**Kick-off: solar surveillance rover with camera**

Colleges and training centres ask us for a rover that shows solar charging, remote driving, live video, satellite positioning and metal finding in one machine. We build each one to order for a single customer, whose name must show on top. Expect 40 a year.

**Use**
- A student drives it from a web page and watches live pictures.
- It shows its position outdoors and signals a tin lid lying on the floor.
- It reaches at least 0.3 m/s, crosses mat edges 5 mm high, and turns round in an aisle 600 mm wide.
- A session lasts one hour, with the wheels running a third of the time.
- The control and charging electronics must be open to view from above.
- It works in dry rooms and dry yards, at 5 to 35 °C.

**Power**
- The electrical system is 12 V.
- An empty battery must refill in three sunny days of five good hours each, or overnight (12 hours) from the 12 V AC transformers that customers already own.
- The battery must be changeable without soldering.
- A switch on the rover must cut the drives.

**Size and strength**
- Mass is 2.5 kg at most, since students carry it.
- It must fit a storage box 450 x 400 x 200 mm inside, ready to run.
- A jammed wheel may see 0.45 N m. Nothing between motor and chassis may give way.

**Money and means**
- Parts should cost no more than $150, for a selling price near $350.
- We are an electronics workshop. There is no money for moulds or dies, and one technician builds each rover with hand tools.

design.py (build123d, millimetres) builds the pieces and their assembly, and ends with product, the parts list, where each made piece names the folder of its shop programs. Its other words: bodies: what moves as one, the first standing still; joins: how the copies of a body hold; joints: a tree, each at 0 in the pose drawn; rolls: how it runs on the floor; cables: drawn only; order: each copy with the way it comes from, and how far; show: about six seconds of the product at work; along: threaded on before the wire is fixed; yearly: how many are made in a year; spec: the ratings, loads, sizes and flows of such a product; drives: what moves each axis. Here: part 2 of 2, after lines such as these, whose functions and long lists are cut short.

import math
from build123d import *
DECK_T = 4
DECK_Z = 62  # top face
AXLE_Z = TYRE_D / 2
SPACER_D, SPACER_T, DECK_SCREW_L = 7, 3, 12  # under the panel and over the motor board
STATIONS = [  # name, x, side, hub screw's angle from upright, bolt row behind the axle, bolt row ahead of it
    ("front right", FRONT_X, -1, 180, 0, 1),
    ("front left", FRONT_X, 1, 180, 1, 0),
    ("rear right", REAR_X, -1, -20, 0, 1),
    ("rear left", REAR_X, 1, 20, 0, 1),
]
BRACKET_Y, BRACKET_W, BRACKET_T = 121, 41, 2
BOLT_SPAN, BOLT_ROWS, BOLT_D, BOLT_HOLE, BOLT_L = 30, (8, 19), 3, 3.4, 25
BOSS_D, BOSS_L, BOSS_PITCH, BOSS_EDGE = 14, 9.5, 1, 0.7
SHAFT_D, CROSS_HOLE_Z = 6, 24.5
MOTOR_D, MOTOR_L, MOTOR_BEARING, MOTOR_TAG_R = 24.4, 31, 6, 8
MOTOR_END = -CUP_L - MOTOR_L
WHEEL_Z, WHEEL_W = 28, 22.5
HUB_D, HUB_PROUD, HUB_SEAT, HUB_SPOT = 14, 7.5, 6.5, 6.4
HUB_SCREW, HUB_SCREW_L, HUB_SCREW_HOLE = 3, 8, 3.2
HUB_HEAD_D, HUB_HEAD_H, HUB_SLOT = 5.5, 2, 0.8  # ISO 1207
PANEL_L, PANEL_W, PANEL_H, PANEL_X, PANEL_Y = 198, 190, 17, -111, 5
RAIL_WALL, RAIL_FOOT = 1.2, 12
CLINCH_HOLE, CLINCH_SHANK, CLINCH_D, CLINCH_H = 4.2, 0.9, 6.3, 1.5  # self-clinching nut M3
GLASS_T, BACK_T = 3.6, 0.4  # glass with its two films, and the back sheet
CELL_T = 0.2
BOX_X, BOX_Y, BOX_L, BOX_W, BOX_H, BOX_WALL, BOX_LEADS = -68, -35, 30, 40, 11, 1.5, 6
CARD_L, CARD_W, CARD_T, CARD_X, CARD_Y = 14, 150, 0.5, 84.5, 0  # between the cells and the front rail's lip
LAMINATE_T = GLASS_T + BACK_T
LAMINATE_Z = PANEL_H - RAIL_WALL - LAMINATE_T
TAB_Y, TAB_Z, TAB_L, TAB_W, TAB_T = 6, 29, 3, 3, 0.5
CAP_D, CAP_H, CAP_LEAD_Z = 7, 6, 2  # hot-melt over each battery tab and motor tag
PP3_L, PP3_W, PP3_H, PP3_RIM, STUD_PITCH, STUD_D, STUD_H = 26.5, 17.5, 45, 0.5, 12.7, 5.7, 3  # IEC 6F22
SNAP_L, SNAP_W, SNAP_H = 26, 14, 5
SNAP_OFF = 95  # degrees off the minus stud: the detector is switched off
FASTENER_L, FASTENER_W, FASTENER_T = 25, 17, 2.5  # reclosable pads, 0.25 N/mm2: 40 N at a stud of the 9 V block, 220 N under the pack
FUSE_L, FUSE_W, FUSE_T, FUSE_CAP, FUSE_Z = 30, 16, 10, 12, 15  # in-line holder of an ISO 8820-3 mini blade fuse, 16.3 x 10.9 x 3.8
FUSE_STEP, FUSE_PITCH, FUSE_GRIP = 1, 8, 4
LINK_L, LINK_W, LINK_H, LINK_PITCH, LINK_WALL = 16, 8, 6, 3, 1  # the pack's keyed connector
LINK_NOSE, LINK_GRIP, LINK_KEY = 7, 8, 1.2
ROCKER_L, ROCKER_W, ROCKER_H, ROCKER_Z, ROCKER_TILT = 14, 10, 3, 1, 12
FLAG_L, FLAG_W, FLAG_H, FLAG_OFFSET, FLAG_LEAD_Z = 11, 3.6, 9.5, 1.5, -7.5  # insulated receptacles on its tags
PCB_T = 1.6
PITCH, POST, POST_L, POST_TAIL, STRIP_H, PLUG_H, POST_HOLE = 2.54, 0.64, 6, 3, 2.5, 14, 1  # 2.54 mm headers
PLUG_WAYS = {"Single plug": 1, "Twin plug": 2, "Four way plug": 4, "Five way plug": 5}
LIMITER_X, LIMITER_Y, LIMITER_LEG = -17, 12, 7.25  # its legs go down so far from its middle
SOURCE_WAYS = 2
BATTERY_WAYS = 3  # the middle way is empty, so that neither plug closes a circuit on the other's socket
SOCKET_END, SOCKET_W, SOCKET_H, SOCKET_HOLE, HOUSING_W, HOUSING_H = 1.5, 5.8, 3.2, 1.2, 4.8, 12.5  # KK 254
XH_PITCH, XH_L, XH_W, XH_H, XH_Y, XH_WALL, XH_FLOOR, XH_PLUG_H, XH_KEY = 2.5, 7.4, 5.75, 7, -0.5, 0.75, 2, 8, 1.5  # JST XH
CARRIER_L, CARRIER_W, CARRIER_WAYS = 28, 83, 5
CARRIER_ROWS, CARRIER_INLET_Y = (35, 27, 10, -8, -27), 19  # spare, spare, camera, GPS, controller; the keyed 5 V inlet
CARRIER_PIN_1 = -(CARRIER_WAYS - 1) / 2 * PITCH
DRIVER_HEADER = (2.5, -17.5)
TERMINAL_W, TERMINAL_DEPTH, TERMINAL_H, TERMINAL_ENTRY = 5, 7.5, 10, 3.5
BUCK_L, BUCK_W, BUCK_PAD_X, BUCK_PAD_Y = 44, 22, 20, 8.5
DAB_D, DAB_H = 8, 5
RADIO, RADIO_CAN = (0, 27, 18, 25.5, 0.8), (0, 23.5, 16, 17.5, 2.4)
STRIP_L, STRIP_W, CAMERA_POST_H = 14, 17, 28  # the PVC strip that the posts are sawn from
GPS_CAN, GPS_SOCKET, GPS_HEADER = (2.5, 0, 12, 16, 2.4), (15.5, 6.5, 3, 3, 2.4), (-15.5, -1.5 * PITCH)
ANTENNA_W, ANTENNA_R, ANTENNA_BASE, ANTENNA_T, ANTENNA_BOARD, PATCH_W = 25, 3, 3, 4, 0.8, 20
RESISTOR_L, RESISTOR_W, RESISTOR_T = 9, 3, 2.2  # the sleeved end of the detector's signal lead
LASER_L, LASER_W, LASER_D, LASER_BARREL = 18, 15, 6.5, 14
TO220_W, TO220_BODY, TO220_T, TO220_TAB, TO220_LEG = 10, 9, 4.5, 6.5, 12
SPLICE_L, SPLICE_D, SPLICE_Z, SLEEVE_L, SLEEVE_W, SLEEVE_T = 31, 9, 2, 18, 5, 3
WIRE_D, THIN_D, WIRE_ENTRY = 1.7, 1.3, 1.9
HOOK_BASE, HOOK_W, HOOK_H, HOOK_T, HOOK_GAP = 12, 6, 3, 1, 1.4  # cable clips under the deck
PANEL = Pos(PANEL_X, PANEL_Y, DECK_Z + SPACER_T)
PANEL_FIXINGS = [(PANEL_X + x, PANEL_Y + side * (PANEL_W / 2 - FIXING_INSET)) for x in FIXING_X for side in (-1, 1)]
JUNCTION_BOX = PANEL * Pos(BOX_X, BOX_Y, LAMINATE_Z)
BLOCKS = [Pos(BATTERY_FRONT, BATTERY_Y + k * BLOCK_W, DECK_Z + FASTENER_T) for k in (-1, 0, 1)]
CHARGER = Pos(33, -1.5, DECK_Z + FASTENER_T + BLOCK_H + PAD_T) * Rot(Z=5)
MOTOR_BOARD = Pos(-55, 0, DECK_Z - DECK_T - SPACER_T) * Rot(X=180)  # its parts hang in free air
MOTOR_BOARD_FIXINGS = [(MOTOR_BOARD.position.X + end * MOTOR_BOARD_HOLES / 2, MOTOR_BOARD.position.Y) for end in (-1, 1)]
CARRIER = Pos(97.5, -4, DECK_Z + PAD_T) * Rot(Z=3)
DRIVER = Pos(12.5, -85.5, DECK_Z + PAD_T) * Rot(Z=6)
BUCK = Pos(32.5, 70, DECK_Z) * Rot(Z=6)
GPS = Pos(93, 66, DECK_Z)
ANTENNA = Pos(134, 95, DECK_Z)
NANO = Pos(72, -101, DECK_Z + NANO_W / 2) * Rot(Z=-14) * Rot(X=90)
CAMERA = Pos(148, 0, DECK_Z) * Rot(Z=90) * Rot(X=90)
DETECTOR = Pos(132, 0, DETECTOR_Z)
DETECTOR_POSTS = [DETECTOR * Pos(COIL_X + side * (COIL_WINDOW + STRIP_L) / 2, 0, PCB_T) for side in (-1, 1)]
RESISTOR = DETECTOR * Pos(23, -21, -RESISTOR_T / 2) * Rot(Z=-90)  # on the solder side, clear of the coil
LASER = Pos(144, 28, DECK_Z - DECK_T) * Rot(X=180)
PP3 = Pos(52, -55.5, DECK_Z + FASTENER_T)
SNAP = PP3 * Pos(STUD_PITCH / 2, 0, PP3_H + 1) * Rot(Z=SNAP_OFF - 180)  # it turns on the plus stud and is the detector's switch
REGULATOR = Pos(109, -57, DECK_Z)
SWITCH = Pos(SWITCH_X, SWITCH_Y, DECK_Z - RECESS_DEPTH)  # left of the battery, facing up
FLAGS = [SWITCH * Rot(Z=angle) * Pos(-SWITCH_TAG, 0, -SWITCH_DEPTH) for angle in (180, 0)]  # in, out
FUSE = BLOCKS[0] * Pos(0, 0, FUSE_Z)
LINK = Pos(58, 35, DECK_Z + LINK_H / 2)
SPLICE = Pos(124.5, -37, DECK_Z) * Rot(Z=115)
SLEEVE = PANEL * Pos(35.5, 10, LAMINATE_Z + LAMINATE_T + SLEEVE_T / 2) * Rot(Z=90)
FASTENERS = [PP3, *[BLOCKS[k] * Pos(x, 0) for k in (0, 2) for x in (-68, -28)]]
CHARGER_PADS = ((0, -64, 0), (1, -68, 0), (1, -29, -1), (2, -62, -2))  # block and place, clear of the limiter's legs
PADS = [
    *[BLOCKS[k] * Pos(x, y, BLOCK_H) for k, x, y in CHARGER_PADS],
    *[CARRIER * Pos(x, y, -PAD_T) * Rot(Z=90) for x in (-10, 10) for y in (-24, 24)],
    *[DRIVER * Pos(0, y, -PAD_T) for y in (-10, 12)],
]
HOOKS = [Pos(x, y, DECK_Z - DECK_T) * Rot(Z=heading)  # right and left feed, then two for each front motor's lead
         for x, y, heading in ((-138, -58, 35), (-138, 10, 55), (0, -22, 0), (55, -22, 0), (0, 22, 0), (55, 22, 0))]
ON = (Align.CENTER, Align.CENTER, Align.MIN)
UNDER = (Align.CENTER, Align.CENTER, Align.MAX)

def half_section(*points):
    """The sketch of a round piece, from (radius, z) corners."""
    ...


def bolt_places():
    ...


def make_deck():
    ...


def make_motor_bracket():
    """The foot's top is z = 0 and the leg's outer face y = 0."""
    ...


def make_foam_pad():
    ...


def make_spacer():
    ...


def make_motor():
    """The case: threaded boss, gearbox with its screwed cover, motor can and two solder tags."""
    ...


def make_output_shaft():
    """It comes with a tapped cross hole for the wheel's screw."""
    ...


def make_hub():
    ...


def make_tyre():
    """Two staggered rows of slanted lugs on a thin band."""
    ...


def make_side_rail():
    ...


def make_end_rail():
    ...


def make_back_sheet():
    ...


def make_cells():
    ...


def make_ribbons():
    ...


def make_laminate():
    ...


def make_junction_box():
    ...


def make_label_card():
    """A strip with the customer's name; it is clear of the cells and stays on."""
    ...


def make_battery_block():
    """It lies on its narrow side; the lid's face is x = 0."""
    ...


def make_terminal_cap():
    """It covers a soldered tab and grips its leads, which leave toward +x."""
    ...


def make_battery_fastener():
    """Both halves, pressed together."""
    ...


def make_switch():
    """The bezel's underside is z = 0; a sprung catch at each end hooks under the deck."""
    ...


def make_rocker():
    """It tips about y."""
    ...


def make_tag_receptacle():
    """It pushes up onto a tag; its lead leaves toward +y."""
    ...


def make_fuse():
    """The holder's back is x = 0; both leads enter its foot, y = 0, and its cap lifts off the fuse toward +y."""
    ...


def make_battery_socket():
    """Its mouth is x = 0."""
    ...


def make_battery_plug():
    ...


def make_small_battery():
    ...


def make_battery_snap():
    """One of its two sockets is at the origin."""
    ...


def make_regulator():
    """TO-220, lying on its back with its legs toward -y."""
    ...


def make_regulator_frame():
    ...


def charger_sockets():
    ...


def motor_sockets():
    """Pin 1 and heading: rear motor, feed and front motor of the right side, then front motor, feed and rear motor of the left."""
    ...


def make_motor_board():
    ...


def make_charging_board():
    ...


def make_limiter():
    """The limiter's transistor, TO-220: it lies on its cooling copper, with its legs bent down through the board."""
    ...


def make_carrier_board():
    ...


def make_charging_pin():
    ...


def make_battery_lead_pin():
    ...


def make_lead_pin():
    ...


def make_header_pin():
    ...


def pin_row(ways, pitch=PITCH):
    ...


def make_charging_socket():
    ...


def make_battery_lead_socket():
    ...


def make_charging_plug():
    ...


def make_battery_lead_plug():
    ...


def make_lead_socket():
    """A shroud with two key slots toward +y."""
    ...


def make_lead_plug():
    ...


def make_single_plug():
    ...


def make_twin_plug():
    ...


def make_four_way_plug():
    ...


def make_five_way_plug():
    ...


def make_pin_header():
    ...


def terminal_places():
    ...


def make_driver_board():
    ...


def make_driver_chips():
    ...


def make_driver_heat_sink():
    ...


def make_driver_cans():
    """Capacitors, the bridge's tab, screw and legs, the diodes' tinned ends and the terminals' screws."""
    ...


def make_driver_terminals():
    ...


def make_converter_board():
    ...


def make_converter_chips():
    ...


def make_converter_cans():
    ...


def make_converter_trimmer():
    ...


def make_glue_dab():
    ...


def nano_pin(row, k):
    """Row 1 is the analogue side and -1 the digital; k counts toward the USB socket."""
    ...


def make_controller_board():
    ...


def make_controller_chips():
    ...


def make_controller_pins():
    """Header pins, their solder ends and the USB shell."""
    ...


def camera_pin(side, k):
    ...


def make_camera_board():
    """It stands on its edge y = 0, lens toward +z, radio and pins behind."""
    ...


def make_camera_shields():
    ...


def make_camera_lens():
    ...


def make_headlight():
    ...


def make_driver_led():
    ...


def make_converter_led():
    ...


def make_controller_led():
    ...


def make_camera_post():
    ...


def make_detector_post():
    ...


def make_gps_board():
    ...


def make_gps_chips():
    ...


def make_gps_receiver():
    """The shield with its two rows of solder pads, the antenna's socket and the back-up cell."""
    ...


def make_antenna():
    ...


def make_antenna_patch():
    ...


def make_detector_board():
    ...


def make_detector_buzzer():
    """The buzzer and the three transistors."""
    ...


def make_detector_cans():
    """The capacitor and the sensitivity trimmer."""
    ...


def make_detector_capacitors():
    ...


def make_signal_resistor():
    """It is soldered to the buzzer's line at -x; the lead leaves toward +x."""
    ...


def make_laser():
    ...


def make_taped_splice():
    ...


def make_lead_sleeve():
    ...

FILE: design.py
def make_cable_clip():
    """It hangs under z = 0; the leads run along x and snap in past the lip."""
    with BuildPart() as clip:
        Box(HOOK_BASE, HOOK_BASE, HOOK_T, align=UNDER)
        with Locations((0, 0, -HOOK_T)):
            Box(HOOK_W, HOOK_W + 2 * HOOK_T, HOOK_H + HOOK_T, align=UNDER)
            Box(HOOK_W, HOOK_W, HOOK_H, align=UNDER, mode=Mode.SUBTRACT)
            with Locations((0, HOOK_W / 2)):
                Box(HOOK_W, HOOK_W, HOOK_GAP, align=UNDER, mode=Mode.SUBTRACT)
    return clip.part


# Standard parts

def pan_screw(d, length):
    """ISO 7045, with the head of an M3."""
    head, height = 5.6, 2.4
    with BuildPart() as screw:
        Cylinder(head / 2, height, align=ON)
        fillet(screw.edges().group_by(Axis.Z)[-1], height / 2)
        Cylinder(d / 2, length, align=UNDER)
        chamfer(screw.edges().group_by(Axis.Z)[0], 0.12 * d)
        with Locations(Pos(0, 0, height), Pos(0, 0, height) * Rot(Z=90)):
            Box(d, d / 4, height / 2, align=UNDER, mode=Mode.SUBTRACT)
    return screw.part


def hex_nut(d, flats, height):
    corner = flats / math.sqrt(3)
    edge = (corner - flats / 2) * 0.8
    with BuildPart() as nut:
        with BuildSketch():
            RegularPolygon(flats / 2, 6, major_radius=False)
        extrude(amount=height)
        revolve(half_section((d / 2, 0), (flats / 2, 0), (corner + 0.01, edge), (corner + 0.01, height - edge), (flats / 2, height), (d / 2, height)),
                Axis.Z, mode=Mode.INTERSECT)
    return nut.part


def make_bracket_screw():
    return pan_screw(BOLT_D, BOLT_L)


def make_deck_screw():
    return pan_screw(BOLT_D, DECK_SCREW_L)


def make_hub_screw():
    with BuildPart() as screw:
        Cylinder(HUB_HEAD_D / 2, HUB_HEAD_H, align=ON)
        fillet(screw.edges().group_by(Axis.Z)[-1], 0.4)
        Cylinder(HUB_SCREW / 2, HUB_SCREW_L, align=UNDER)
        chamfer(screw.edges().group_by(Axis.Z)[0], 0.12 * HUB_SCREW)
        with Locations(Pos(0, 0, HUB_HEAD_H) * Rot(Z=45)):
            Box(HUB_HEAD_D + 1, HUB_SLOT, HUB_HEAD_H / 2, align=UNDER, mode=Mode.SUBTRACT)
    return screw.part


def make_bracket_nut():
    return hex_nut(BOLT_D, 5.5, 2.4)


def make_boss_nut():
    return hex_nut(BOSS_D, 21, 7)


def make_clinch_nut():
    with BuildPart() as nut:
        Cylinder(CLINCH_D / 2, CLINCH_H, align=ON)
        Cylinder(CLINCH_HOLE / 2, CLINCH_SHANK, align=UNDER)
        Hole(BOLT_D / 2)
    return nut.part


# Places of the copies

GEARBOXES = [Location(Plane((x, side * (BRACKET_Y - BRACKET_T), AXLE_Z), (0, 0, 1), (0, side, 0))) for _, x, side, *_ in STATIONS]
SHAFTS = [box * Rot(Z=station[3]) for box, station in zip(GEARBOXES, STATIONS)]
TYRES = [shaft * Pos(0, 0, WHEEL_Z + WHEEL_W / 2) * Rot(X=0 if x * side > 0 else 180) for shaft, (_, x, side, *_) in zip(SHAFTS, STATIONS)]
MOTOR_CAPS = [box * Pos(tag * MOTOR_TAG_R, 0, MOTOR_END) * Rot(Z=-90 if x * side > 0 else 90) * Rot(X=180)  # the leads leave toward the motor board
              for box, (_, x, side, *_) in zip(GEARBOXES, STATIONS) for tag in (-1, 1)]
BATTERY_CAPS = [block * Location(Plane((0, side * TAB_Y, TAB_Z), (0, side, 0), (1, 0, 0))) for block in BLOCKS for side in (-1, 1)]  # from the pack's plus to its minus
LAMINATE = PANEL * Pos(0, 0, LAMINATE_Z)
SCREW_SEATS = ((PANEL_FIXINGS, DECK_Z - DECK_T), (MOTOR_BOARD_FIXINGS, MOTOR_BOARD.position.Z - PCB_T))
SOURCE_SOCKET, BATTERY_LEAD_SOCKET = (CHARGER * socket for socket in charger_sockets())
LEAD_SOCKETS = [*[MOTOR_BOARD * Pos(x, y, PCB_T) * Rot(Z=heading) for x, y, heading in motor_sockets()], CARRIER * Pos(CARRIER_PIN_1, CARRIER_INLET_Y, PCB_T)]
HEADERS = [CARRIER * Pos(CARRIER_PIN_1, y, PCB_T) for y in CARRIER_ROWS]
BUCK_PADS = [BUCK * Pos(x * BUCK_PAD_X, y * BUCK_PAD_Y, PCB_T) for x in (-1, 1) for y in (-1, 1)]  # in -, in +, out -, out +
SEATED = Pos(0, 0, STRIP_H)
PLUGS = {  # piece, place, the strip that it sits on
    "detector signal": ("Single plug", NANO * nano_pin(1, 11) * SEATED, "Controller pins-1"),
    "camera supply": ("Twin plug", CAMERA * camera_pin(1, 0) * SEATED, "Camera board-1"),
    "camera serial": ("Twin plug", CAMERA * camera_pin(-1, 5) * SEATED, "Camera board-1"),
    "controller serial": ("Twin plug", NANO * nano_pin(-1, 13) * SEATED, "Controller pins-1"),
    "camera row": ("Four way plug", HEADERS[2] * SEATED, "Header pin-11"),
    "GPS row": ("Four way plug", HEADERS[3] * SEATED, "Header pin-16"),
    "GPS": ("Four way plug", GPS * Pos(*GPS_HEADER, PCB_T) * Rot(Z=90) * SEATED, "GPS chips-1"),
    "driver inputs": ("Four way plug", DRIVER * Pos(*DRIVER_HEADER, PCB_T) * Pos(PITCH, 0) * SEATED, "Driver chips-1"),
    "controller supply": ("Four way plug", NANO * nano_pin(1, 0) * SEATED, "Controller pins-1"),
    "controller aux": ("Four way plug", NANO * nano_pin(-1, 1) * SEATED, "Controller pins-1"),
    "controller drive": ("Four way plug", NANO * nano_pin(-1, 9) * SEATED, "Controller pins-1"),
    "controller row": ("Five way plug", HEADERS[4] * SEATED, "Header pin-21"),
}
DABS = [*BUCK_PADS, PLUGS["controller supply"][1] * Pos(1.5 * PITCH, -PITCH / 2, 5) * Rot(X=90),
        PLUGS["camera serial"][1] * Pos(1.5 * PITCH - 0.05, -1.5, 10.5) * Rot(Y=90)]


def plugs_of(piece):
    return [place for kind, place, _ in PLUGS.values() if kind == piece]


def placed(piece, places):
    return [place * piece for place in places]


def in_each(frames, *places):
    return [frame * place for frame in frames for place in places]


if __name__ == "__main__":
    assembly = Compound(children=[
        Pos(0, 0, DECK_Z) * make_deck(),  # Deck-1
        *placed(make_motor_bracket(), [Pos(x, side * BRACKET_Y, DECK_Z - DECK_T) * Rot(Z=90 + 90 * side) for _, x, side, *_ in STATIONS]),  # Motor bracket
        *placed(make_bracket_screw(), [Pos(x, y, DECK_Z - DECK_T - BRACKET_T) * Rot(X=180) for x, y in bolt_places()]),  # Bracket screw
        *placed(make_bracket_nut(), [Pos(x, y, DECK_Z) for x, y in bolt_places() + MOTOR_BOARD_FIXINGS]),  # Bracket nut
        *placed(make_motor(), GEARBOXES),  # Motor
        *placed(make_output_shaft(), SHAFTS),  # Output shaft
        *placed(make_boss_nut(), in_each(GEARBOXES, Pos(0, 0, BRACKET_T) * Rot(Z=30))),  # Boss nut
        *placed(make_hub(), in_each(SHAFTS, Pos(0, 0, WHEEL_Z))),  # Hub
        *placed(make_tyre(), TYRES),  # Tyre
        *placed(make_hub_screw(), in_each(SHAFTS, Pos(HUB_SEAT, 0, CROSS_HOLE_Z) * Rot(Y=90))),  # Hub screw
        *placed(make_foam_pad(), PADS),  # Foam pad
        *placed(make_side_rail(), [PANEL * Rot(Z=angle) * Pos(0, -PANEL_W / 2) for angle in (0, 180)]),  # Side rail
        *placed(make_end_rail(), [PANEL * Rot(Z=angle) * Pos(0, -PANEL_L / 2) for angle in (90, 270)]),  # End rail
        LAMINATE * make_back_sheet(),  # Back sheet-1
        LAMINATE * Pos(0, 0, LAMINATE_T - CELL_T) * make_cells(),  # Solar cells-1
        LAMINATE * Pos(0, 0, LAMINATE_T - CELL_T) * make_ribbons(),  # Cell ribbons-1
        LAMINATE * Pos(0, 0, BACK_T) * make_laminate(),  # Laminate-1
        JUNCTION_BOX * make_junction_box(),  # Junction box-1
        *placed(make_clinch_nut(), [Pos(x, y, DECK_Z + SPACER_T + RAIL_WALL) for x, y in PANEL_FIXINGS]),  # Clinch nut
        *placed(make_spacer(), [Pos(*at, DECK_Z) for at in PANEL_FIXINGS] + [Pos(*at, MOTOR_BOARD.position.Z) for at in MOTOR_BOARD_FIXINGS]),  # Spacer
        *placed(make_deck_screw(), [Pos(*at, z) * Rot(X=180) for fixings, z in SCREW_SEATS for at in fixings]),  # Deck screw
        LAMINATE * Pos(CARD_X, CARD_Y, LAMINATE_T) * make_label_card(),  # Label card-1
        *placed(make_battery_block(), BLOCKS),  # Battery block
        SWITCH * make_switch(),  # Switch-1
        SWITCH * Pos(0, 0, ROCKER_Z) * Rot(Y=ROCKER_TILT) * make_rocker(),  # Rocker-1
        *placed(make_tag_receptacle(), FLAGS),  # Tag receptacle
        FUSE * make_fuse(),  # Fuse-1
        *placed(make_terminal_cap(), MOTOR_CAPS + BATTERY_CAPS),  # Terminal cap
        *placed(make_battery_fastener(), FASTENERS),  # Battery fastener
        LINK * make_battery_socket(),  # Battery socket-1
        LINK * make_battery_plug(),  # Battery plug-1
        MOTOR_BOARD * make_motor_board(),  # Motor board-1
        *placed(make_lead_socket(), LEAD_SOCKETS),  # Lead socket
        *placed(make_lead_pin(), in_each(LEAD_SOCKETS, *pin_row(2, XH_PITCH))),  # Lead pin
        *placed(make_lead_plug(), in_each(LEAD_SOCKETS, Pos(0, 0, XH_FLOOR))),  # Lead plug
        CHARGER * make_charging_board(),  # Charging board-1
        CHARGER * Pos(LIMITER_X, LIMITER_Y, PCB_T) * make_limiter(),  # Limiter-1
        SOURCE_SOCKET * make_charging_socket(),  # Charging socket-1
        *placed(make_charging_pin(), in_each([SOURCE_SOCKET], *pin_row(SOURCE_WAYS))),  # Charging pin
        SOURCE_SOCKET * Pos(0, 0, SOCKET_H) * make_charging_plug(),  # Charging plug-1
        BATTERY_LEAD_SOCKET * make_battery_lead_socket(),  # Battery lead socket-1
        *placed(make_battery_lead_pin(), in_each([BATTERY_LEAD_SOCKET], *pin_row(BATTERY_WAYS))),  # Battery lead pin
        BATTERY_LEAD_SOCKET * Pos(0, 0, SOCKET_H) * make_battery_lead_plug(),  # Battery lead plug-1
        CARRIER * make_carrier_board(),  # Carrier board-1
        *placed(make_pin_header(), HEADERS),  # Pin header
        *placed(make_header_pin(), in_each(HEADERS, *pin_row(CARRIER_WAYS))),  # Header pin
        DRIVER * make_driver_board(),  # Driver board-1
        DRIVER * make_driver_chips(),  # Driver chips-1
        DRIVER * make_driver_heat_sink(),  # Driver heat sink-1
        DRIVER * make_driver_cans(),  # Driver cans-1
        DRIVER * make_driver_terminals(),  # Driver terminals-1
        DRIVER * make_driver_led(),  # Driver LED-1
        BUCK * make_converter_board(),  # Converter board-1
        BUCK * make_converter_chips(),  # Converter chips-1
        BUCK * make_converter_cans(),  # Converter cans-1
        BUCK * make_converter_trimmer(),  # Converter trimmer-1
        BUCK * make_converter_led(),  # Converter LED-1
        *placed(make_glue_dab(), DABS),  # Glue dab
        NANO * make_controller_board(),  # Controller board-1
        NANO * make_controller_chips(),  # Controller chips-1
        NANO * make_controller_pins(),  # Controller pins-1
        NANO * make_controller_led(),  # Controller LED-1
        CAMERA * make_camera_board(),  # Camera board-1
        CAMERA * make_camera_shields(),  # Camera shields-1
        CAMERA * make_camera_lens(),  # Camera lens-1
        CAMERA * make_headlight(),  # Headlight-1
        Pos(CAMERA.position - (RADIO[-1] + RADIO_CAN[-1] + STRIP_L / 2, 0, 0)) * make_camera_post(),  # Camera post-1
        GPS * make_gps_board(),  # GPS board-1
        GPS * make_gps_chips(),  # GPS chips-1
        GPS * make_gps_receiver(),  # GPS receiver-1
        ANTENNA * make_antenna(),  # Antenna-1
        ANTENNA * make_antenna_patch(),  # Antenna patch-1
        *placed(make_detector_post(), DETECTOR_POSTS),  # Detector post
        DETECTOR * make_detector_board(),  # Detector board-1
        DETECTOR * make_detector_buzzer(),  # Detector buzzer-1
        DETECTOR * make_detector_cans(),  # Detector cans-1
        DETECTOR * make_detector_capacitors(),  # Detector capacitors-1
        RESISTOR * make_signal_resistor(),  # Signal resistor-1
        LASER * make_laser(),  # Laser-1
        PP3 * make_small_battery(),  # Small battery-1
        SNAP * make_battery_snap(),  # Battery snap-1
        REGULATOR * make_regulator(),  # Regulator-1
        REGULATOR * make_regulator_frame(),  # Regulator frame-1
        SPLICE * make_taped_splice(),  # Taped splice-1
        SLEEVE * make_lead_sleeve(),  # Lead sleeve-1
        *placed(make_cable_clip(), HOOKS),  # Cable clip
        *placed(make_single_plug(), plugs_of("Single plug")),  # Single plug
        *placed(make_twin_plug(), plugs_of("Twin plug")),  # Twin plug
        *placed(make_four_way_plug(), plugs_of("Four way plug")),  # Four way plug
        *placed(make_five_way_plug(), plugs_of("Five way plug")),  # Five way plug
    ])


# Wiring

def heading_of(place, heading):
    return ((place * Pos(*heading)).position - place.position).normalized()


def terminal(place, at, heading, straight=0):
    """Where a lead is fixed, and where it leaves its housing: points with their headings."""
    point, out = (place * Pos(*at)).position, heading_of(place, heading)
    return [(point + out * length, out) for length in sorted({0, straight})]


def way_of(plug, k):
    return terminal(PLUGS[plug][1], (k * PITCH, 0, POST_L), (0, 0, 1), PLUG_H - POST_L)


def charger_way(socket, k):
    return terminal(socket, (k * PITCH, 0, SOCKET_H + POST_L), (0, 0, 1), HOUSING_H - POST_L)


def driver_terminal(k):
    return terminal(DRIVER * terminal_places()[k], (0, 0, TERMINAL_ENTRY), (0, -1, 0), TERMINAL_DEPTH / 2)


def lead_way(socket, k):
    return terminal(LEAD_SOCKETS[socket], (k * XH_PITCH, 0, XH_H), (0, 0, 1), XH_FLOOR + XH_PLUG_H - XH_H)


def capped_tab(place, lead=0):
    return terminal(place, (TAB_W / 2, lead * WIRE_D / 2, CAP_LEAD_Z), (1, 0, 0), (CAP_D - TAB_W) / 2)


def motor_tags(station):
    return [capped_tab(place) for place in MOTOR_CAPS[2 * station:2 * station + 2]]


def fuse_end(side, lead=0):
    return terminal(FUSE, (FUSE_T / 2 + lead * WIRE_D / 2, FUSE_GRIP, side * FUSE_PITCH / 2), (0, -1, 0), FUSE_GRIP)


def link_way(end, side):
    """The pack's plug is end 1 and the rover's socket end -1; plus is side 1."""
    back = LINK_GRIP if end > 0 else LINK_L
    return terminal(LINK, (end * (back - LINK_GRIP / 2), side * LINK_PITCH / 2, 0), (end, 0, 0), LINK_GRIP / 2)


def switch_tag(k):
    return terminal(FLAGS[k], (0, 0, FLAG_LEAD_Z), (0, 1, 0), FLAG_L / 2 + FLAG_OFFSET)


def converter_pad(k, heading):
    return terminal(BUCK_PADS[k], (0, 0, WIRE_D / 2), heading, DAB_D / 2)


def regulator_leg(k, heading):
    return terminal(REGULATOR, (k * PITCH, -TO220_BODY / 2 - TO220_LEG, 2.5), heading)


def detector_pad(x, y, heading):
    return terminal(DETECTOR, (x, y, PCB_T if heading[2] > 0 else 0), heading)


def sleeve_end(lead, end):
    return terminal(SLEEVE, (0, lead * WIRE_ENTRY / 2, 0), (end, 0, 0), SLEEVE_L / 2)


def splice_end(lead, end):
    return terminal(SPLICE, (0, lead * WIRE_ENTRY / 2, SPLICE_Z), (end, 0, 0), SPLICE_L / 2)


def hooked(k):
    return [(HOOKS[k] * Pos(end * HOOK_BASE / 2, 0, -HOOK_T - HOOK_H / 2)).position for end in (-1, 0, 1)]


def wire(colour, start, way, end, d=WIRE_D, body="frame"):
    """Its start is fixed to the body, the rest to the frame."""
    points = [start[-1][0], *map(Vector, way), end[-1][0]]
    free = [(p, (b - p).normalized() + (p - a).normalized()) for a, p, b in zip(points, points[1:], points[2:])]
    route = [*start, *free, *((p, -out) for p, out in reversed(end))]
    return {"d": d, "finish": f"{colour} plastic",
            "through": [[body if k < len(start) else "frame", [round(v, 2) for v in p], [round(v, 3) for v in h.normalized()]] for k, (p, h) in enumerate(route)]}


def loom(colours, starts, way, ends, across, d=WIRE_D, body="frame"):
    """Leads that run side by side."""
    steps = [Vector(across).normalized() * d * (k - (len(colours) - 1) / 2) for k in range(len(colours))]
    return [wire(colour, start, [Vector(p) + step for p in way], end, d, body) for colour, start, end, step in zip(colours, starts, ends, steps)]


RED, BLACK, WHITE, YELLOW, ORANGE = "#c8321e", "#141414", "#d8d8d8", "#e0c020", "#e07820"
GREEN, BLUE, VIOLET, BROWN = "#1e8a50", "#2050a8", "#6a3a9a", "#7a4a2a"
PAIR = (-1, 1)

# Rails
#   17 V, 0.25 A at most: panel or transformer > two-way plug > charging board (bridge, limiter, blocking diode) > three-way plug > fuse > battery
#     The limiter holds 13.65 +- 0.1 V at 25 C, 14.3 V at 0 C and 13.25 V at 50 C, and turns the current down when its transistor runs hot
#   12 V, 1.4 A turning on the spot, 3.2 A all stalled: battery > 3 A fuse > keyed plug > main switch > converter's input pads > driver's terminals (leads of 0.5 mm2)
#   5 V, 1.5 A: converter > keyed plug > carrier board > camera with headlight 0.4 A, GPS 0.05 A, controller 0.06 A
#     The converter is trimmed to 5.0 V on the bench, before it is glued down
#   5 V, 0.03 A: 9 V block > snap > 7805 > metal detector and its buzzer
# Loads and signals
#   Right motors: driver channel A > motor board > a resettable fuse and a keyed plug for each; left motors: channel B
#     A motor takes 0.25 A at its rated torque and 0.7 A stalled; its fuse holds 0.3 A and trips from 0.6 A; a channel carries 1.4 A of the 2 A allowed
#   Driver inputs, four-wire ribbon: right D7 and D9 (PWM), left D8 and D10 (PWM); the controller ramps every start and reversal over 0.3 s
#   Camera: its commands reach the hardware serial port, D0; replies leave on D11 through the carrier's divider
#   GPS: D12, the only software serial input; laser: D2 and ground, 20 mA
#   Detector: its buzzer line to A0 through 10 k, since it stays live on its own battery when the main switch is off
#   Stop: the main switch cuts the drives and leaves the battery on charge; the wheels have no brakes or encoders
cables = [
    # panel to charging board
    *loom((YELLOW, ORANGE), [terminal(JUNCTION_BOX, (k * BOX_LEADS / 2, -4, -BOX_H / 2), (0, -1, 0), BOX_W / 2 - 4) for k in PAIR],
          [(-178, -65, 68), (-171, -80, 58), (-164, -94, 60), (-152, -101, 68), (-135, -101, 69), (-111, -95, 70), (-88, -94, 73),
           (-68, -94, 84), (-52, -97, 96), (-46, -84, 102), (-56, -55, 100), (-67, -24, 91)],
          [sleeve_end(k, -1) for k in PAIR], (-1, -0.5, 0.7)),
    *loom((BLACK, RED), [sleeve_end(k, 1) for k in PAIR],
          [(-70, 38, 96), (-48, 41, 122), (-16, 32, 146), (12, 14, 157), (27, -7, 146)], [charger_way(SOURCE_SOCKET, k) for k in (1, 0)], (0.6, 1, 0)),
    # charging board to battery
    wire(BLACK, charger_way(BATTERY_LEAD_SOCKET, 0),
         [(36, 1, 133), (28, 5, 142), (25, -4, 146), (36, -9, 137), (55, 0, 120), (72, 12, 113), (80, 25, 110), (82, 35, 102)], capped_tab(BATTERY_CAPS[-1], 1)),
    wire(RED, charger_way(BATTERY_LEAD_SOCKET, BATTERY_WAYS - 1),
         [(34, 3.5, 132), (32, 6, 142), (42, 10, 144), (59, 8, 134), (75, -2, 123), (87, -18, 108), (89, -29, 100), (88, -38.5, 92), (85, -35.5, 84.5)], fuse_end(1, -1)),
    # the pack: its links, its fuse and its plug
    *[wire(BLACK, capped_tab(BATTERY_CAPS[k]), [], capped_tab(BATTERY_CAPS[k + 1])) for k in (1, 3)],
    wire(RED, capped_tab(BATTERY_CAPS[0]), [(82.5, -45, 86), (84, -39, 77)], fuse_end(-1)),
    wire(RED, fuse_end(1, 1), [(89, -36, 85), (93, -40, 95), (88, -42, 107), (82, -31, 118), (80, -10, 119), (86, 11, 105), (90, 24, 86), (83, 35, 70)], link_way(1, 1)),
    wire(BLACK, capped_tab(BATTERY_CAPS[-1], -1), [(81, 33.5, 86), (78, 33.5, 73)], link_way(1, -1)),
    # 12 V to switch, converter and driver
    wire(RED, link_way(-1, 1), [(35.8, 36, 59), (35.5, 34, 50), (29, 31, 43)], switch_tag(0)),
    wire(RED, switch_tag(1), [(10, 59, 43), (3, 53, 50), (1, 48, 60), (0, 54, 68), (0, 69, 69)], converter_pad(1, (-1, 0, 0.3))),
    wire(YELLOW, link_way(-1, -1),
         [(30, 32, 64), (10, 32, 64), (-4, 33, 67), (-10, 32, 78), (-10, 26, 96), (-12, 28, 108), (-14, 43, 110), (-12, 60, 98), (-4, 65, 83)],
         converter_pad(0, (-1, 0.3, 0.8))),
    *loom((WHITE, WHITE), [driver_terminal(k) for k in (0, 1)],
          [(6, -115, 74), (18, -113, 86), (32, -101, 95), (35, -82, 98), (28, -66, 95), (9, -53, 90), (-6, -46, 81), (-9.5, -32, 75), (-9.5, 20, 73), (-9, 44, 79), (-2, 59, 83)],
          [converter_pad(k, (-0.5, 0, 1)) for k in (1, 0)], (0, 0, 1)),
    # driver to motor board, and on to each motor
    *[wire(colour, driver_terminal(k), [*way, (-120, -97 + shift, 65), (-146, -97 + shift, 65), (-159, -93 + shift, 62), (-158, -78 + shift, 54),
                                        *[p + (0, shift, 0) for p in hooked(0)], (-100, -42 + shift, 53), (-68, -36 + shift, 44), (-56 + shift, -25, 35)], lead_way(1, pin))
      for colour, k, pin, shift, way in ((RED, 4, 0, -1, [(-22, -101, 68), (-40, -105, 65), (-62, -108, 64), (-78, -104, 65), (-88, -96, 66), (-100, -96, 66)]),
                                         (BLACK, 3, 1, 1, [(-19, -95, 71), (-50, -93, 66), (-78, -95, 64), (-96, -94, 65)]))],
    *loom((RED, BLACK), [driver_terminal(k) for k in (6, 5)],
          [(42, -83, 72), (40, -72, 74), (31, -60, 81), (16, -57, 89), (-1, -59, 93), (-22, -65, 92), (-40, -78, 89), (-56, -93, 83), (-82, -95, 70), (-110, -93, 68), (-146, -93, 67),
           (-161, -88, 61), (-160, -70, 53), (-152, -25, 53), *hooked(1), (-105, 40, 53), (-68, 36, 44), (-56, 25, 35)],
          [lead_way(4, k) for k in range(2)], (0.8, -0.4, -0.4)),
    *[lead for rear, front, side, hook, plugs in ((2, 0, -1, 2, (0, 2)), (3, 1, 1, 4, (5, 3))) for lead in (
        *loom((RED, BLACK), motor_tags(rear), [(-88, side * 58, 35), (-76, side * 42, 32), (-70, side * 24, 34)], [lead_way(plugs[0], k) for k in range(2)], (0.7, 0, 0.7)),
        *loom((RED, BLACK), motor_tags(front), [(82, side * 56, 41), (74, side * 32, 52), *hooked(hook + 1)[::-1], *hooked(hook)[::-1], (-20, side * 20, 47), (-33, side * 17, 36)],
              [lead_way(plugs[1], k) for k in range(2)], (0, side, 0)))],
    # converter to carrier
    wire(RED, converter_pad(3, (1, 0, 0.4)), [(62, 78, 71), (73, 62, 80), (87, 44, 85), (102, 30, 90), (104, 19, 94), (96, 15, 89)], lead_way(6, 1)),
    wire(BLACK, converter_pad(2, (1, 0.2, 0.3)), [(66, 65, 70), (76, 55, 76), (90, 46, 81), (108, 24, 90), (108, 11, 94), (95, 12, 89)], lead_way(6, 0)),
    # carrier to GPS, camera and controller
    *loom((YELLOW, GREEN, BLUE, VIOLET), [way_of("GPS", k) for k in range(4)],
          [(81, 61, 96), (88, 38, 108), (101, 7, 114), (110, -21, 114), (109, -35, 109), (100, -30, 105), (96, -18, 101)], [way_of("GPS row", k) for k in (1, 2, 3, 0)], (1, 0.3, 0), THIN_D),
    *loom((BROWN, RED), [way_of("camera row", k) for k in (0, 1)], [(97, 4, 93), (108, 6, 95), (118, 11, 80), (123, 11, 70)], [way_of("camera supply", k) for k in (1, 0)], (0, 1, 0)),
    *loom((YELLOW, ORANGE), [way_of("camera row", k) for k in (2, 3)], [(91, 5, 98), (88, -4, 107), (97, -15, 99), (110, -13, 89), (122, -11, 82)],
          [way_of("camera serial", k) for k in (0, 1)], (0.5, 1, 0), THIN_D),
    *loom((GREEN, YELLOW), [way_of("controller row", k) for k in (0, 1)],
          [(98, -35, 94), (111, -51, 100), (124, -63, 96), (136, -74, 90), (138, -88, 88), (128, -92, 90), (110, -83, 94), (92, -74, 93), (76, -71, 87), (66, -72, 81)],
          [way_of("controller supply", k) for k in (1, 3)], (0, 0.3, 1), THIN_D),
    *loom((YELLOW, ORANGE), [way_of("controller row", k) for k in (2, 3)], [(99, -36, 91), (94, -47, 86), (92, -62, 72), (93, -76, 65)],
          [way_of("controller serial", k) for k in (0, 1)], (1, 0, 0), THIN_D),
    wire(GREEN, way_of("controller row", 4), [(104, -36, 92), (99, -49, 89), (80, -58, 76), (66, -69, 66)], way_of("controller aux", 0), THIN_D),
    # controller to driver
    *loom((ORANGE, YELLOW, GREEN, BLUE), [way_of("driver inputs", k) for k in range(4)],
          [(22, -98, 96), (23, -81, 102), (29, -54, 97), (41, -43, 92), (60, -43, 91), (75, -46, 90), (83, -53, 80), (85, -66, 68), (85, -76, 64)],
          [way_of("controller drive", k) for k in (0, 2, 1, 3)], (0.6, -0.3, -0.7), THIN_D),
    # laser and metal detector
    wire(ORANGE, way_of("controller aux", 2), [(71, -70, 68), (77, -58, 87), (90, -58, 100), (108, -73, 102), (126, -89, 94), (142, -88, 82), (142, -70, 70)],
         splice_end(1, -1), THIN_D),
    wire(BROWN, way_of("controller aux", 3), [(74, -69, 69), (83, -54, 85), (107, -44, 93), (127, -51, 87), (141, -66, 76), (137, -64, 66)],
         splice_end(-1, -1), THIN_D),

    wire(BLACK, splice_end(-1, 1),
         [(119, -8, 74), (130, 15, 78), (146, 23, 73), (158, 23, 63), (153, 16, 51), (133, 14, 51), (126, 20, 54)], terminal(LASER, (-LASER_L / 2, 2.5, 1), (-1, 0, 0.2)), THIN_D),
    wire(BLACK, terminal(LASER, (-LASER_L / 2, -2.5, 1), (-1, 0, 0.3)), [(126, 30, 50), (128, 25, 35)], detector_pad(15, 21, (-1, 0, 1)), THIN_D),
    wire(BLACK, splice_end(1, 1),
         [(114, -7, 74), (118, 11, 82), (136, 33, 84), (154, 40, 73), (166, 38, 54), (169, 33, 32), (168, 27, 19)], detector_pad(29, 20, (1, 0.6, -0.4)), THIN_D),
    wire(ORANGE, way_of("detector signal", 0), [(90, -80, 83), (95, -90, 88), (98, -104, 86), (115, -117, 76), (138, -119, 68), (162, -101, 62), (171, -80, 54), (167, -64, 46), (156, -41, 27)],
         terminal(RESISTOR, (RESISTOR_L / 2, 0, 0), (1, 0, 0)), THIN_D),
    *loom((RED, BLACK), [terminal(SNAP, (STUD_PITCH / 2 + k * 0.8, SNAP_W / 2 + 3, 2.5), (0, 1, 0)) for k in (1, -1)],
          [(81, -64, 107), (96, -83, 93), (106, -95, 77), (107, -88, 67)], [regulator_leg(k, (0, -1, 0.1)) for k in (-1, 0)], (1, 0.5, 0), body="snap"),
    wire(BLACK, regulator_leg(0, (0.5, 0, 1)),
         [(118, -64, 73), (134, -68, 68), (156, -83, 65), (163, -98, 54), (149, -116, 47), (148, -127, 39), (155, -112, 33), (163, -66, 27), (170, -25, 19), (167, -6, 16)],
         detector_pad(29, 1, (1, -0.8, -0.4)), THIN_D),
    wire(BROWN, regulator_leg(1, (0.8, 0.2, 1)), [(120, -66, 71), (135, -70, 66), (152, -81, 65), (157, -84, 58), (149, -76, 50), (143, -38, 31)], detector_pad(15, -22, (0, -1, 1)), THIN_D),
    # GPS antenna
    wire(BLACK, terminal(GPS, (GPS_SOCKET[0] + 1.5, GPS_SOCKET[1], PCB_T + 1.5), (1, 0, 0)), [(123, 74, 64)], terminal(ANTENNA, (0, 1.5 - ANTENNA_W / 2, 1.5), (-0.5, -1, 0)), THIN_D),
]


# Bodies, joints and the order of assembly

def copies(piece, count):
    return [f"{piece}-{k + 1}" for k in range(count)]


def put(names, way=(0, 0, 1), travel=40):
    return {"put": [names] if isinstance(names, str) else names, "from": list(way), "travel": travel}


nuts, caps = copies("Bracket nut", 10), copies("Terminal cap", len(MOTOR_CAPS + BATTERY_CAPS))
bodies, joins, joints, drives, order = {"frame": ["Deck-1"]}, [], [], [], [{"put": ["Deck-1"]}]
order += [put(copies("Motor bracket", 4), (0, 0, -1)), put(copies("Bracket screw", 8), (0, 0, -1)), put(nuts[:8])]
for n, (name, x, side, *_) in enumerate(STATIONS):
    motor, shaft, nut, hub, tyre, screw = (f"{piece}-{n + 1}" for piece in ("Motor", "Output shaft", "Boss nut", "Hub", "Tyre", "Hub screw"))
    wheel, out, back = f"{name} wheel", (0, side, 0), (0, -side, 0)
    bodies[wheel] = [shaft, hub, tyre, screw]
    joints.append({"name": wheel, "type": "hinge", "on": "frame", "moves": wheel, "at": list(GEARBOXES[n].position), "axis": [0, 1, 0]})
    # Behind the bridge and its fuse, a charged battery gives the motor 11 V and 100 rpm; stalled, 0.7 A less 0.04 A at 0.7 N m/A is 0.46 N m
    drives.append({"joint": wheel, "by": [motor, shaft], "rated": 0.15, "peak": 0.45, "speed": 600, "brake": False})
    joins += [[cap, motor, "glue"] for cap in caps[2 * n:2 * n + 2]]
    order += [
        {"group": f"{name} gearmotor", "steps": [{"put": [motor, shaft]}, put(caps[2 * n:2 * n + 2], back, 10)]},
        put(f"@{name} gearmotor", back, 45), put(nut, out), put([hub, tyre], out, 30), put(screw, heading_of(SHAFTS[n], (1, 0, 0)), 15),
    ]

# The rocker stands at on; its own spring holds it past centre either way
bodies["rocker"] = ["Rocker-1"]
joints.append({"name": "main switch", "type": "hinge", "on": "frame", "moves": "rocker", "at": list((SWITCH * Pos(0, 0, ROCKER_Z)).position), "axis": [0, 1, 0],
               "range": [-2 * ROCKER_TILT, 0], "holds_by": ["Rocker-1", "Switch-1"]})

# The snap is lifted, swung over the minus stud and pressed down; its sprung sockets hold it
bodies["snap"] = ["Battery snap-1"]
joints.append({"name": "snap", "type": "turn-slide", "on": "frame", "moves": "snap", "at": list(SNAP.position), "axis": [0, 0, 1],
               "range": {"slide": [0, STUD_H], "turn": [-SNAP_OFF, 0]}, "after": {"snap.slide": STUD_H}, "comes_out": True, "holds_by": ["Battery snap-1", "Small battery-1"]})

UNITS = {  # what is bought as one: the finish and grams of each part
    "centre-shaft geared DC motor 12 V 110 rpm, steel gears, 0.15 N m rated, 0.6 N m and 0.9 A stalled": {
        "Motor": ("zinc steel", 78), "Output shaft": ("nickel", 8)},
    "robot wheel 70 x 20 with rubber tyre, for a 6 mm shaft": {"Hub": ("#cfcfc8 plastic", 21), "Tyre": ("black rubber", 17)},
    "framed solar panel 12 V 3.5 W, 36 cells, with junction box": {
        "Back sheet": ("white plastic", 18), "Laminate": ("#b9b33c plastic", 295), "Solar cells": ("#0c1f1d plastic", 9), "Cell ribbons": ("#a39c58 plastic", 2),
        "Side rail": ("aluminium", 24), "End rail": ("aluminium", 23), "Junction box": ("black plastic", 8)},
    "L298N dual H-bridge motor driver module, 2 A a channel": {
        "Driver board": ("#8f1a20 plastic", 6), "Driver chips": ("black plastic", 5), "Driver heat sink": ("black paint", 9), "Driver cans": ("aluminium", 3),
        "Driver terminals": ("#1c5fb0 plastic", 4), "Driver LED": ("#ff3030 plastic", 0.005)},
    "LM2596 step-down converter module 12 V to 5 V 2 A": {
        "Converter board": ("#123c70 plastic", 3), "Converter chips": ("black plastic", 5), "Converter cans": ("aluminium", 2),
        "Converter trimmer": ("#1c4fc0 plastic", 1), "Converter LED": ("#ff3030 plastic", 0.005)},
    "Arduino Nano controller module 5 V": {
        "Controller board": ("#16283f plastic", 3), "Controller chips": ("black plastic", 2), "Controller pins": ("nickel", 2), "Controller LED": ("#ff3030 plastic", 0.005)},
    "ESP32-CAM Wi-Fi camera module 5 V 2 W with white LED": {
        "Camera board": ("black plastic", 5), "Camera shields": ("nickel", 3), "Camera lens": ("black plastic", 1.5), "Headlight": ("#fff6d8 plastic", 0.03)},
    "NEO-6M GPS receiver module 5 V": {"GPS board": ("#124a80 plastic", 3), "GPS chips": ("black plastic", 1), "GPS receiver": ("nickel", 2)},
    "ceramic GPS patch antenna 25 x 25": {"Antenna": ("#b07850 plastic", 11), "Antenna patch": ("#dcdcd8 plastic", 0.5)},
    "metal detector module 5 V with buzzer": {
        "Detector board": ("#123c78 plastic", 10), "Detector buzzer": ("black plastic", 3), "Detector cans": ("aluminium", 1.5), "Detector capacitors": ("#d0682c plastic", 0.5)},
    "7805 regulator TO-220, 5 V": {"Regulator": ("black plastic", 1), "Regulator frame": ("nickel", 1)},
    "KK 254 two-pin friction-lock pin header, tinned brass contacts": {"Charging socket": ("#e4dcc4 plastic", 0.2), "Charging pin": ("nickel", 0.04)},
    "KK 254 three-pin friction-lock pin header, tinned brass contacts": {"Battery lead socket": ("#e4dcc4 plastic", 0.3), "Battery lead pin": ("nickel", 0.04)},
    "JST XH two-pin shrouded pin header 3 A, tinned brass contacts": {"Lead socket": ("white plastic", 0.2), "Lead pin": ("nickel", 0.035)},
    "pin header 1 x 5, 2.54 mm": {"Pin header": ("black plastic", 0.2), "Header pin": ("nickel", 0.04)},
    "snap-in rocker switch KCD1 6 A": {"Switch": ("black plastic", 3.5), "Rocker": ("#a02018 plastic", 0.5)},
}


def unit(piece):
    return next([f"{part}-1" for part in parts] for parts in UNITS.values() if piece in parts)


def plug_in(board):
    return [put(plug, heading_of(place, (0, 0, 1)), 20) for plug, (place, strip) in plugs.items() if strip.startswith(board)]


plugs = {f"{piece}-{k + 1}": seat for piece in PLUG_WAYS for k, seat in enumerate(seat for kind, *seat in PLUGS.values() if kind == piece)}
pads, rails, fasteners = copies("Foam pad", len(PADS)), copies("Side rail", 2) + copies("End rail", 2), copies("Battery fastener", len(FASTENERS))
clinch_nuts, spacers, deck_screws, flags = copies("Clinch nut", 4), copies("Spacer", 6), copies("Deck screw", 6), copies("Tag receptacle", 2)
lead_sockets, lead_plugs, battery_caps = copies("Lead socket", len(LEAD_SOCKETS)), copies("Lead plug", len(LEAD_SOCKETS)), caps[len(MOTOR_CAPS):]
blocks, headers, dabs = copies("Battery block", 3), copies("Pin header", len(HEADERS)), copies("Glue dab", len(DABS))
sockets, charging_plugs = ["Charging socket-1", "Battery lead socket-1"], ["Charging plug-1", "Battery lead plug-1"]
source_pins, battery_pins = copies("Charging pin", SOURCE_WAYS), copies("Battery lead pin", BATTERY_WAYS)
charging_pins, lead_pins, header_pins = source_pins + battery_pins, copies("Lead pin", 2 * len(LEAD_SOCKETS)), copies("Header pin", CARRIER_WAYS * len(HEADERS))
posts, hooks = copies("Detector post", len(DETECTOR_POSTS)), copies("Cable clip", len(HOOKS))
joins += [
    *[[rail_copy, "Laminate-1", "glue"] for rail_copy in rails], ["Junction box-1", "Back sheet-1", "glue"],  # as the panel comes
    *[[nut, side_rail, "press"] for nut, side_rail in zip(clinch_nuts, rails[:2] * 2)], ["Label card-1", "Laminate-1", "glue"],
    *[[pad, below, "glue"] for pad, below in zip(pads, [blocks[k] for k, *_ in CHARGER_PADS] + ["Deck-1"] * 6)],
    *[[pad, above, "glue"] for pad, above in zip(pads, ["Charging board-1"] * 4 + ["Carrier board-1"] * 4 + ["Driver board-1"] * 2)],
    *[[copy, "Deck-1", "glue"] for copy in (*fasteners, *spacers, *posts, *hooks, "Converter board-1", "Controller board-1", "Controller chips-1", "Camera post-1", "Camera board-1",
                                            "GPS board-1", "Antenna-1", "Laser-1", "Battery socket-1", "Regulator-1", "Taped splice-1")],
    *[["Detector board-1", copy, "glue"] for copy in posts], ["Signal resistor-1", "Detector board-1", "solder"], ["Limiter-1", "Charging board-1", "solder"],
    ["Camera shields-1", "Camera post-1", "glue"], ["Switch-1", "Deck-1", "snap"], ["Lead sleeve-1", "Laminate-1", "rests"],
    # The blocks, their fuse and their two plugs are one pack; it and the 9 V block peel off their fasteners, whose upper halves they carry
    [blocks[0], blocks[1], "glue"], [blocks[1], blocks[2], "glue"], ["Fuse-1", blocks[0], "glue"], *[[cap, blocks[k // 2], "glue"] for k, cap in enumerate(battery_caps)],
    *[[fastener, battery, "glue"] for fastener, battery in zip(fasteners, ["Small battery-1", blocks[0], blocks[0], blocks[2], blocks[2]])],
    *[[pin, board, "solder"] for board, pins in (("Charging board-1", charging_pins), ("Carrier board-1", header_pins + lead_pins[-2:]), ("Motor board-1", lead_pins[:-2])) for pin in pins],
    *[[pin, socket, "press"] for pins, socket in zip((source_pins, battery_pins), sockets) for pin in pins],
    *[[pin, socket, "press"] for pins, bases, ways in ((lead_pins, lead_sockets, 2), (header_pins, headers, CARRIER_WAYS))
      for k in range(ways) for pin, socket in zip(pins[k::ways], bases)],
    # The plugs hold by their sprung contacts and pull off by hand
    *[[plug, pin, "press"] for plug, pin in zip(charging_plugs + lead_plugs, [source_pins[0], battery_pins[0], *lead_pins[::2]])], *[[plug, strip, "press"] for plug, (_, strip) in plugs.items()],
    ["Battery plug-1", "Battery socket-1", "press"], *[[flag, "Switch-1", "press"] for flag in flags],
    *[[dab, seat, "glue"] for dab, seat in zip(dabs, ["Converter board-1"] * 4 + ["Four way plug-5", "Twin plug-2"])],
]
order += [
    put(spacers[:4]), put(spacers[4:], (0, 0, -1)), put(pads[4:] + fasteners),
    {"group": "motor board", "steps": [{"put": ["Motor board-1"]}, put(lead_sockets[:-1] + lead_pins[:-2], (0, 0, -1), 10)]},
    put("@motor board", (0, 0, -1)), put(deck_screws[4:], (0, 0, -1), 20), put(nuts[8:]), put(lead_plugs[:-1], (0, 0, -1), 20),
    {"group": "panel", "steps": [{"put": [*unit("Back sheet"), rails[1], rails[3]]},
                                 *[{"put": clinch_nuts[k::2], "path": [[0, 0, 2], [0, way, 0], [0, 0, -20]]} for k, way in enumerate((15, -15))]]},
    put("@panel"), put(deck_screws[:4], (0, 0, -1), 20), put("Label card-1"),
    put(unit("Switch")), put(flags, (0, 0, -1), 20), put("Battery socket-1"),
    {"group": "pack", "steps": [{"put": blocks[:1]}, *[put(block, (0, 1, 0), 20) for block in blocks[1:]], put(["Fuse-1", *battery_caps], (1, 0, 0), 20)]},
    put("@pack"), put(pads[:4]),
    {"group": "charger", "steps": [{"put": ["Charging board-1"]}, put(["Limiter-1", *sockets, *charging_pins], travel=10)]}, put("@charger"), put(charging_plugs, travel=20),
    put(unit("Regulator")),
    {"group": "carrier", "steps": [{"put": ["Carrier board-1"]}, put([*headers, *header_pins, lead_sockets[-1], *lead_pins[-2:]], travel=10)]}, {"put": ["@carrier"], "path": [[20, 0, 3], [0, 0, 50]]},
    *[put(unit(piece), travel=60) for piece in ("Driver board", "Converter board", "GPS board", "Antenna")],
    put("Small battery-1", travel=60), put("Battery snap-1"),
    {"group": "controller", "steps": [{"put": unit("Controller board")}, *plug_in("Controller")]}, put("@controller", travel=60),
    {"group": "camera", "steps": [{"put": unit("Camera board")}, *plug_in("Camera"), put("Camera post-1", (-1, 0, 0), 20)]}, put("@camera", travel=60),
    put([*posts, *hooks, "Laser-1"], (0, 0, -1), 60),
    {"group": "detector", "steps": [{"put": unit("Detector board")}, put("Signal resistor-1", (0, 0, -1), 10)]}, put("@detector", (0, 0, -1), 30),
    *plug_in("Header pin"), put(lead_plugs[-1], travel=20), *plug_in("GPS"), *plug_in("Driver"), put(dabs), put("Taped splice-1"), put("Lead sleeve-1"),
    {"put": ["Battery plug-1"], "path": [[LINK_NOSE + 1, 0, 0], [0, 8, 0], [0, 0, 50]]},
]


def made(folder, material, finish, **more):
    return {"folder": folder, "material": material, "finish": finish, **more}


def bought(name, finish, grams, **more):
    return {"bought": name, "finish": finish, "grams": grams, **more}


def thread(male, d, pitch, start, end):
    return {"male": male, "d": d, "pitch": pitch, "from": list(start), "to": list(end)}


DETAILS = {  # threads and materials of the bought units' parts
    "Motor": {"threads": [thread(True, BOSS_D, BOSS_PITCH, (0, 0, BOSS_L), (0, 0, 1))]},
    "Output shaft": {"material": "steel", "threads": [thread(False, HUB_SCREW, 0.5, (SHAFT_D / 2, 0, CROSS_HOLE_Z), (-SHAFT_D / 2, 0, CROSS_HOLE_Z))]},
    "Hub": {"material": "ABS"},
    "Tyre": {"material": "rubber NR"},
    "Side rail": {"material": "aluminium 6063-T6"},
    "End rail": {"material": "aluminium 6063-T6"},
    "Switch": {"material": "PA6"},
}
product = {
    "name": "Solar surveillance rover",
    "yearly": 40,
    "pieces": {
        "Deck": made("deck", "MDF", "MDF"),
        "Motor bracket": made("motor_bracket", "steel DC01", "zinc steel"),
        "Foam pad": made("foam_pad", "foam", "white foam"),
        "Label card": made("label_card", "card", "white card"),
        "Camera post": made("camera_post", "PVC", "white plastic"),
        "Detector post": made("detector_post", "PVC", "white plastic"),
        "Charging board": made("charging_board", "FR4", "#a8661e plastic"),
        "Carrier board": made("carrier_board", "FR4", "#c9a030 plastic"),
        "Motor board": made("motor_board", "FR4", "#c9a030 plastic"),
        "Bracket screw": {"bought": f"ISO7045 M{BOLT_D}x{BOLT_L}", "finish": "brass"},
        "Bracket nut": {"bought": f"ISO4032 M{BOLT_D}", "finish": "brass"},
        "Boss nut": {"bought": f"ISO4035 M{BOSS_D}x{BOSS_PITCH}", "finish": "zinc steel"},
        "Hub screw": bought(f"slotted cheese head screw ISO 1207 M{HUB_SCREW} x {HUB_SCREW_L}", "zinc steel", 0.7, threads=[thread(True, HUB_SCREW, 0.5, (0, 0, 0), (0, 0, -HUB_SCREW_L))]),
        "Deck screw": {"bought": f"ISO7045 M{BOLT_D}x{DECK_SCREW_L}"},
        "Clinch nut": {"bought": f"CLINCH M{BOLT_D}"},
        "Spacer": bought(f"plain spacer {SPACER_D} x {SPACER_T} for M{BOLT_D}", "black plastic", 0.1, material="ABS"),
        **{part: bought(name, finish, grams, **DETAILS.get(part, {})) for name, parts in UNITS.items() for part, (finish, grams) in parts.items()},
        "Battery block": bought("sealed lead-acid battery 4 V 1.5 Ah", "black plastic", 135),
        "Fuse": bought("in-line holder with cap and 3 A 32 V mini blade fuse", "black plastic", 4),
        "Terminal cap": bought("black hot-melt glue", "black plastic", 0.2),
        "Tag receptacle": bought("insulated flag receptacle 4.8 x 0.8", "black plastic", 0.6),
        "Battery socket": bought("keyed two-way crimp socket, 3 mm pitch, 5 A", "black plastic", 0.8),
        "Battery plug": bought("keyed two-way crimp plug, 3 mm pitch, 5 A", "black plastic", 0.6),
        "Lead plug": bought("JST XH two-way crimp plug 3 A", "white plastic", 0.3),
        "Small battery": bought("9 V block battery 6F22, steel jacket", "#1a2a66 paint", 37, material="steel"),
        "Battery fastener": bought(f"self-adhesive reclosable mushroom fastener {FASTENER_L} x {FASTENER_W}, mated pair", "black plastic", 0.7),
        "Cable clip": bought(f"self-adhesive nylon cable clip {HOOK_BASE} x {HOOK_BASE}", "white plastic", 0.3),
        "Battery snap": bought("9 V battery snap", "#1f86d0 plastic", 2),
        "Signal resistor": bought("axial resistor 10 k 0.125 W in a heat-shrink sleeve", f"{ORANGE} plastic", 0.2),
        "Limiter": bought("power transistor TO-220", "black plastic", 2),
        "Laser": bought("laser diode module 5 V 650 nm 1 mW", "brass", 3),
        "Charging plug": bought("KK 254 two-way crimp plug", "#e4dcc4 plastic", 0.4),
        "Battery lead plug": bought("KK 254 three-way crimp plug", "#e4dcc4 plastic", 0.5),
        **{piece: bought(f"jumper plug 1 x {ways}, 2.54 mm", "black plastic", 0.15 * ways) for piece, ways in PLUG_WAYS.items()},
        "Glue dab": bought("hot-melt glue", "#dfe2e4 plastic", 0.2),
        "Taped splice": bought("two butt connectors in insulating tape", "black plastic", 1.5),
        "Lead sleeve": bought("two butt connectors in a heat-shrink sleeve", "black plastic", 0.4),
    },
    "bodies": bodies,
    "joins": joins,
    "joints": joints,
    "drives": drives,
    # It also turns on the spot, with its two sides running against each other
    "rolls": {"along": [1, 0, 0], "wheels": [[f"{name} wheel", f"Tyre-{n + 1}"] for n, (name, *_) in enumerate(STATIONS)]},
    "cables": cables,
    "order": order,
    "show": [{"move": {"snap.slide": STUD_H}, "seconds": 0.3}, {"move": {"snap.turn": -SNAP_OFF}, "seconds": 0.6}, {"move": {"snap.slide": 0}, "seconds": 0.3},
             {"move": {"roll": 300}, "seconds": 2}, {"light": True, "seconds": 0.8}, {"move": {"roll": -120}, "seconds": 1.6}, {"move": {"roll": 0}, "seconds": 0.6},
             {"move": {"main switch": -2 * ROCKER_TILT}, "seconds": 0.3}],
    "spec": {
        "grams": 1900,
        "size": [373, 339, None],
        "volts": 12,
        "loads": [{"joint": drive["joint"], "newton_metres": drive["peak"]} for drive in drives],
    },
}
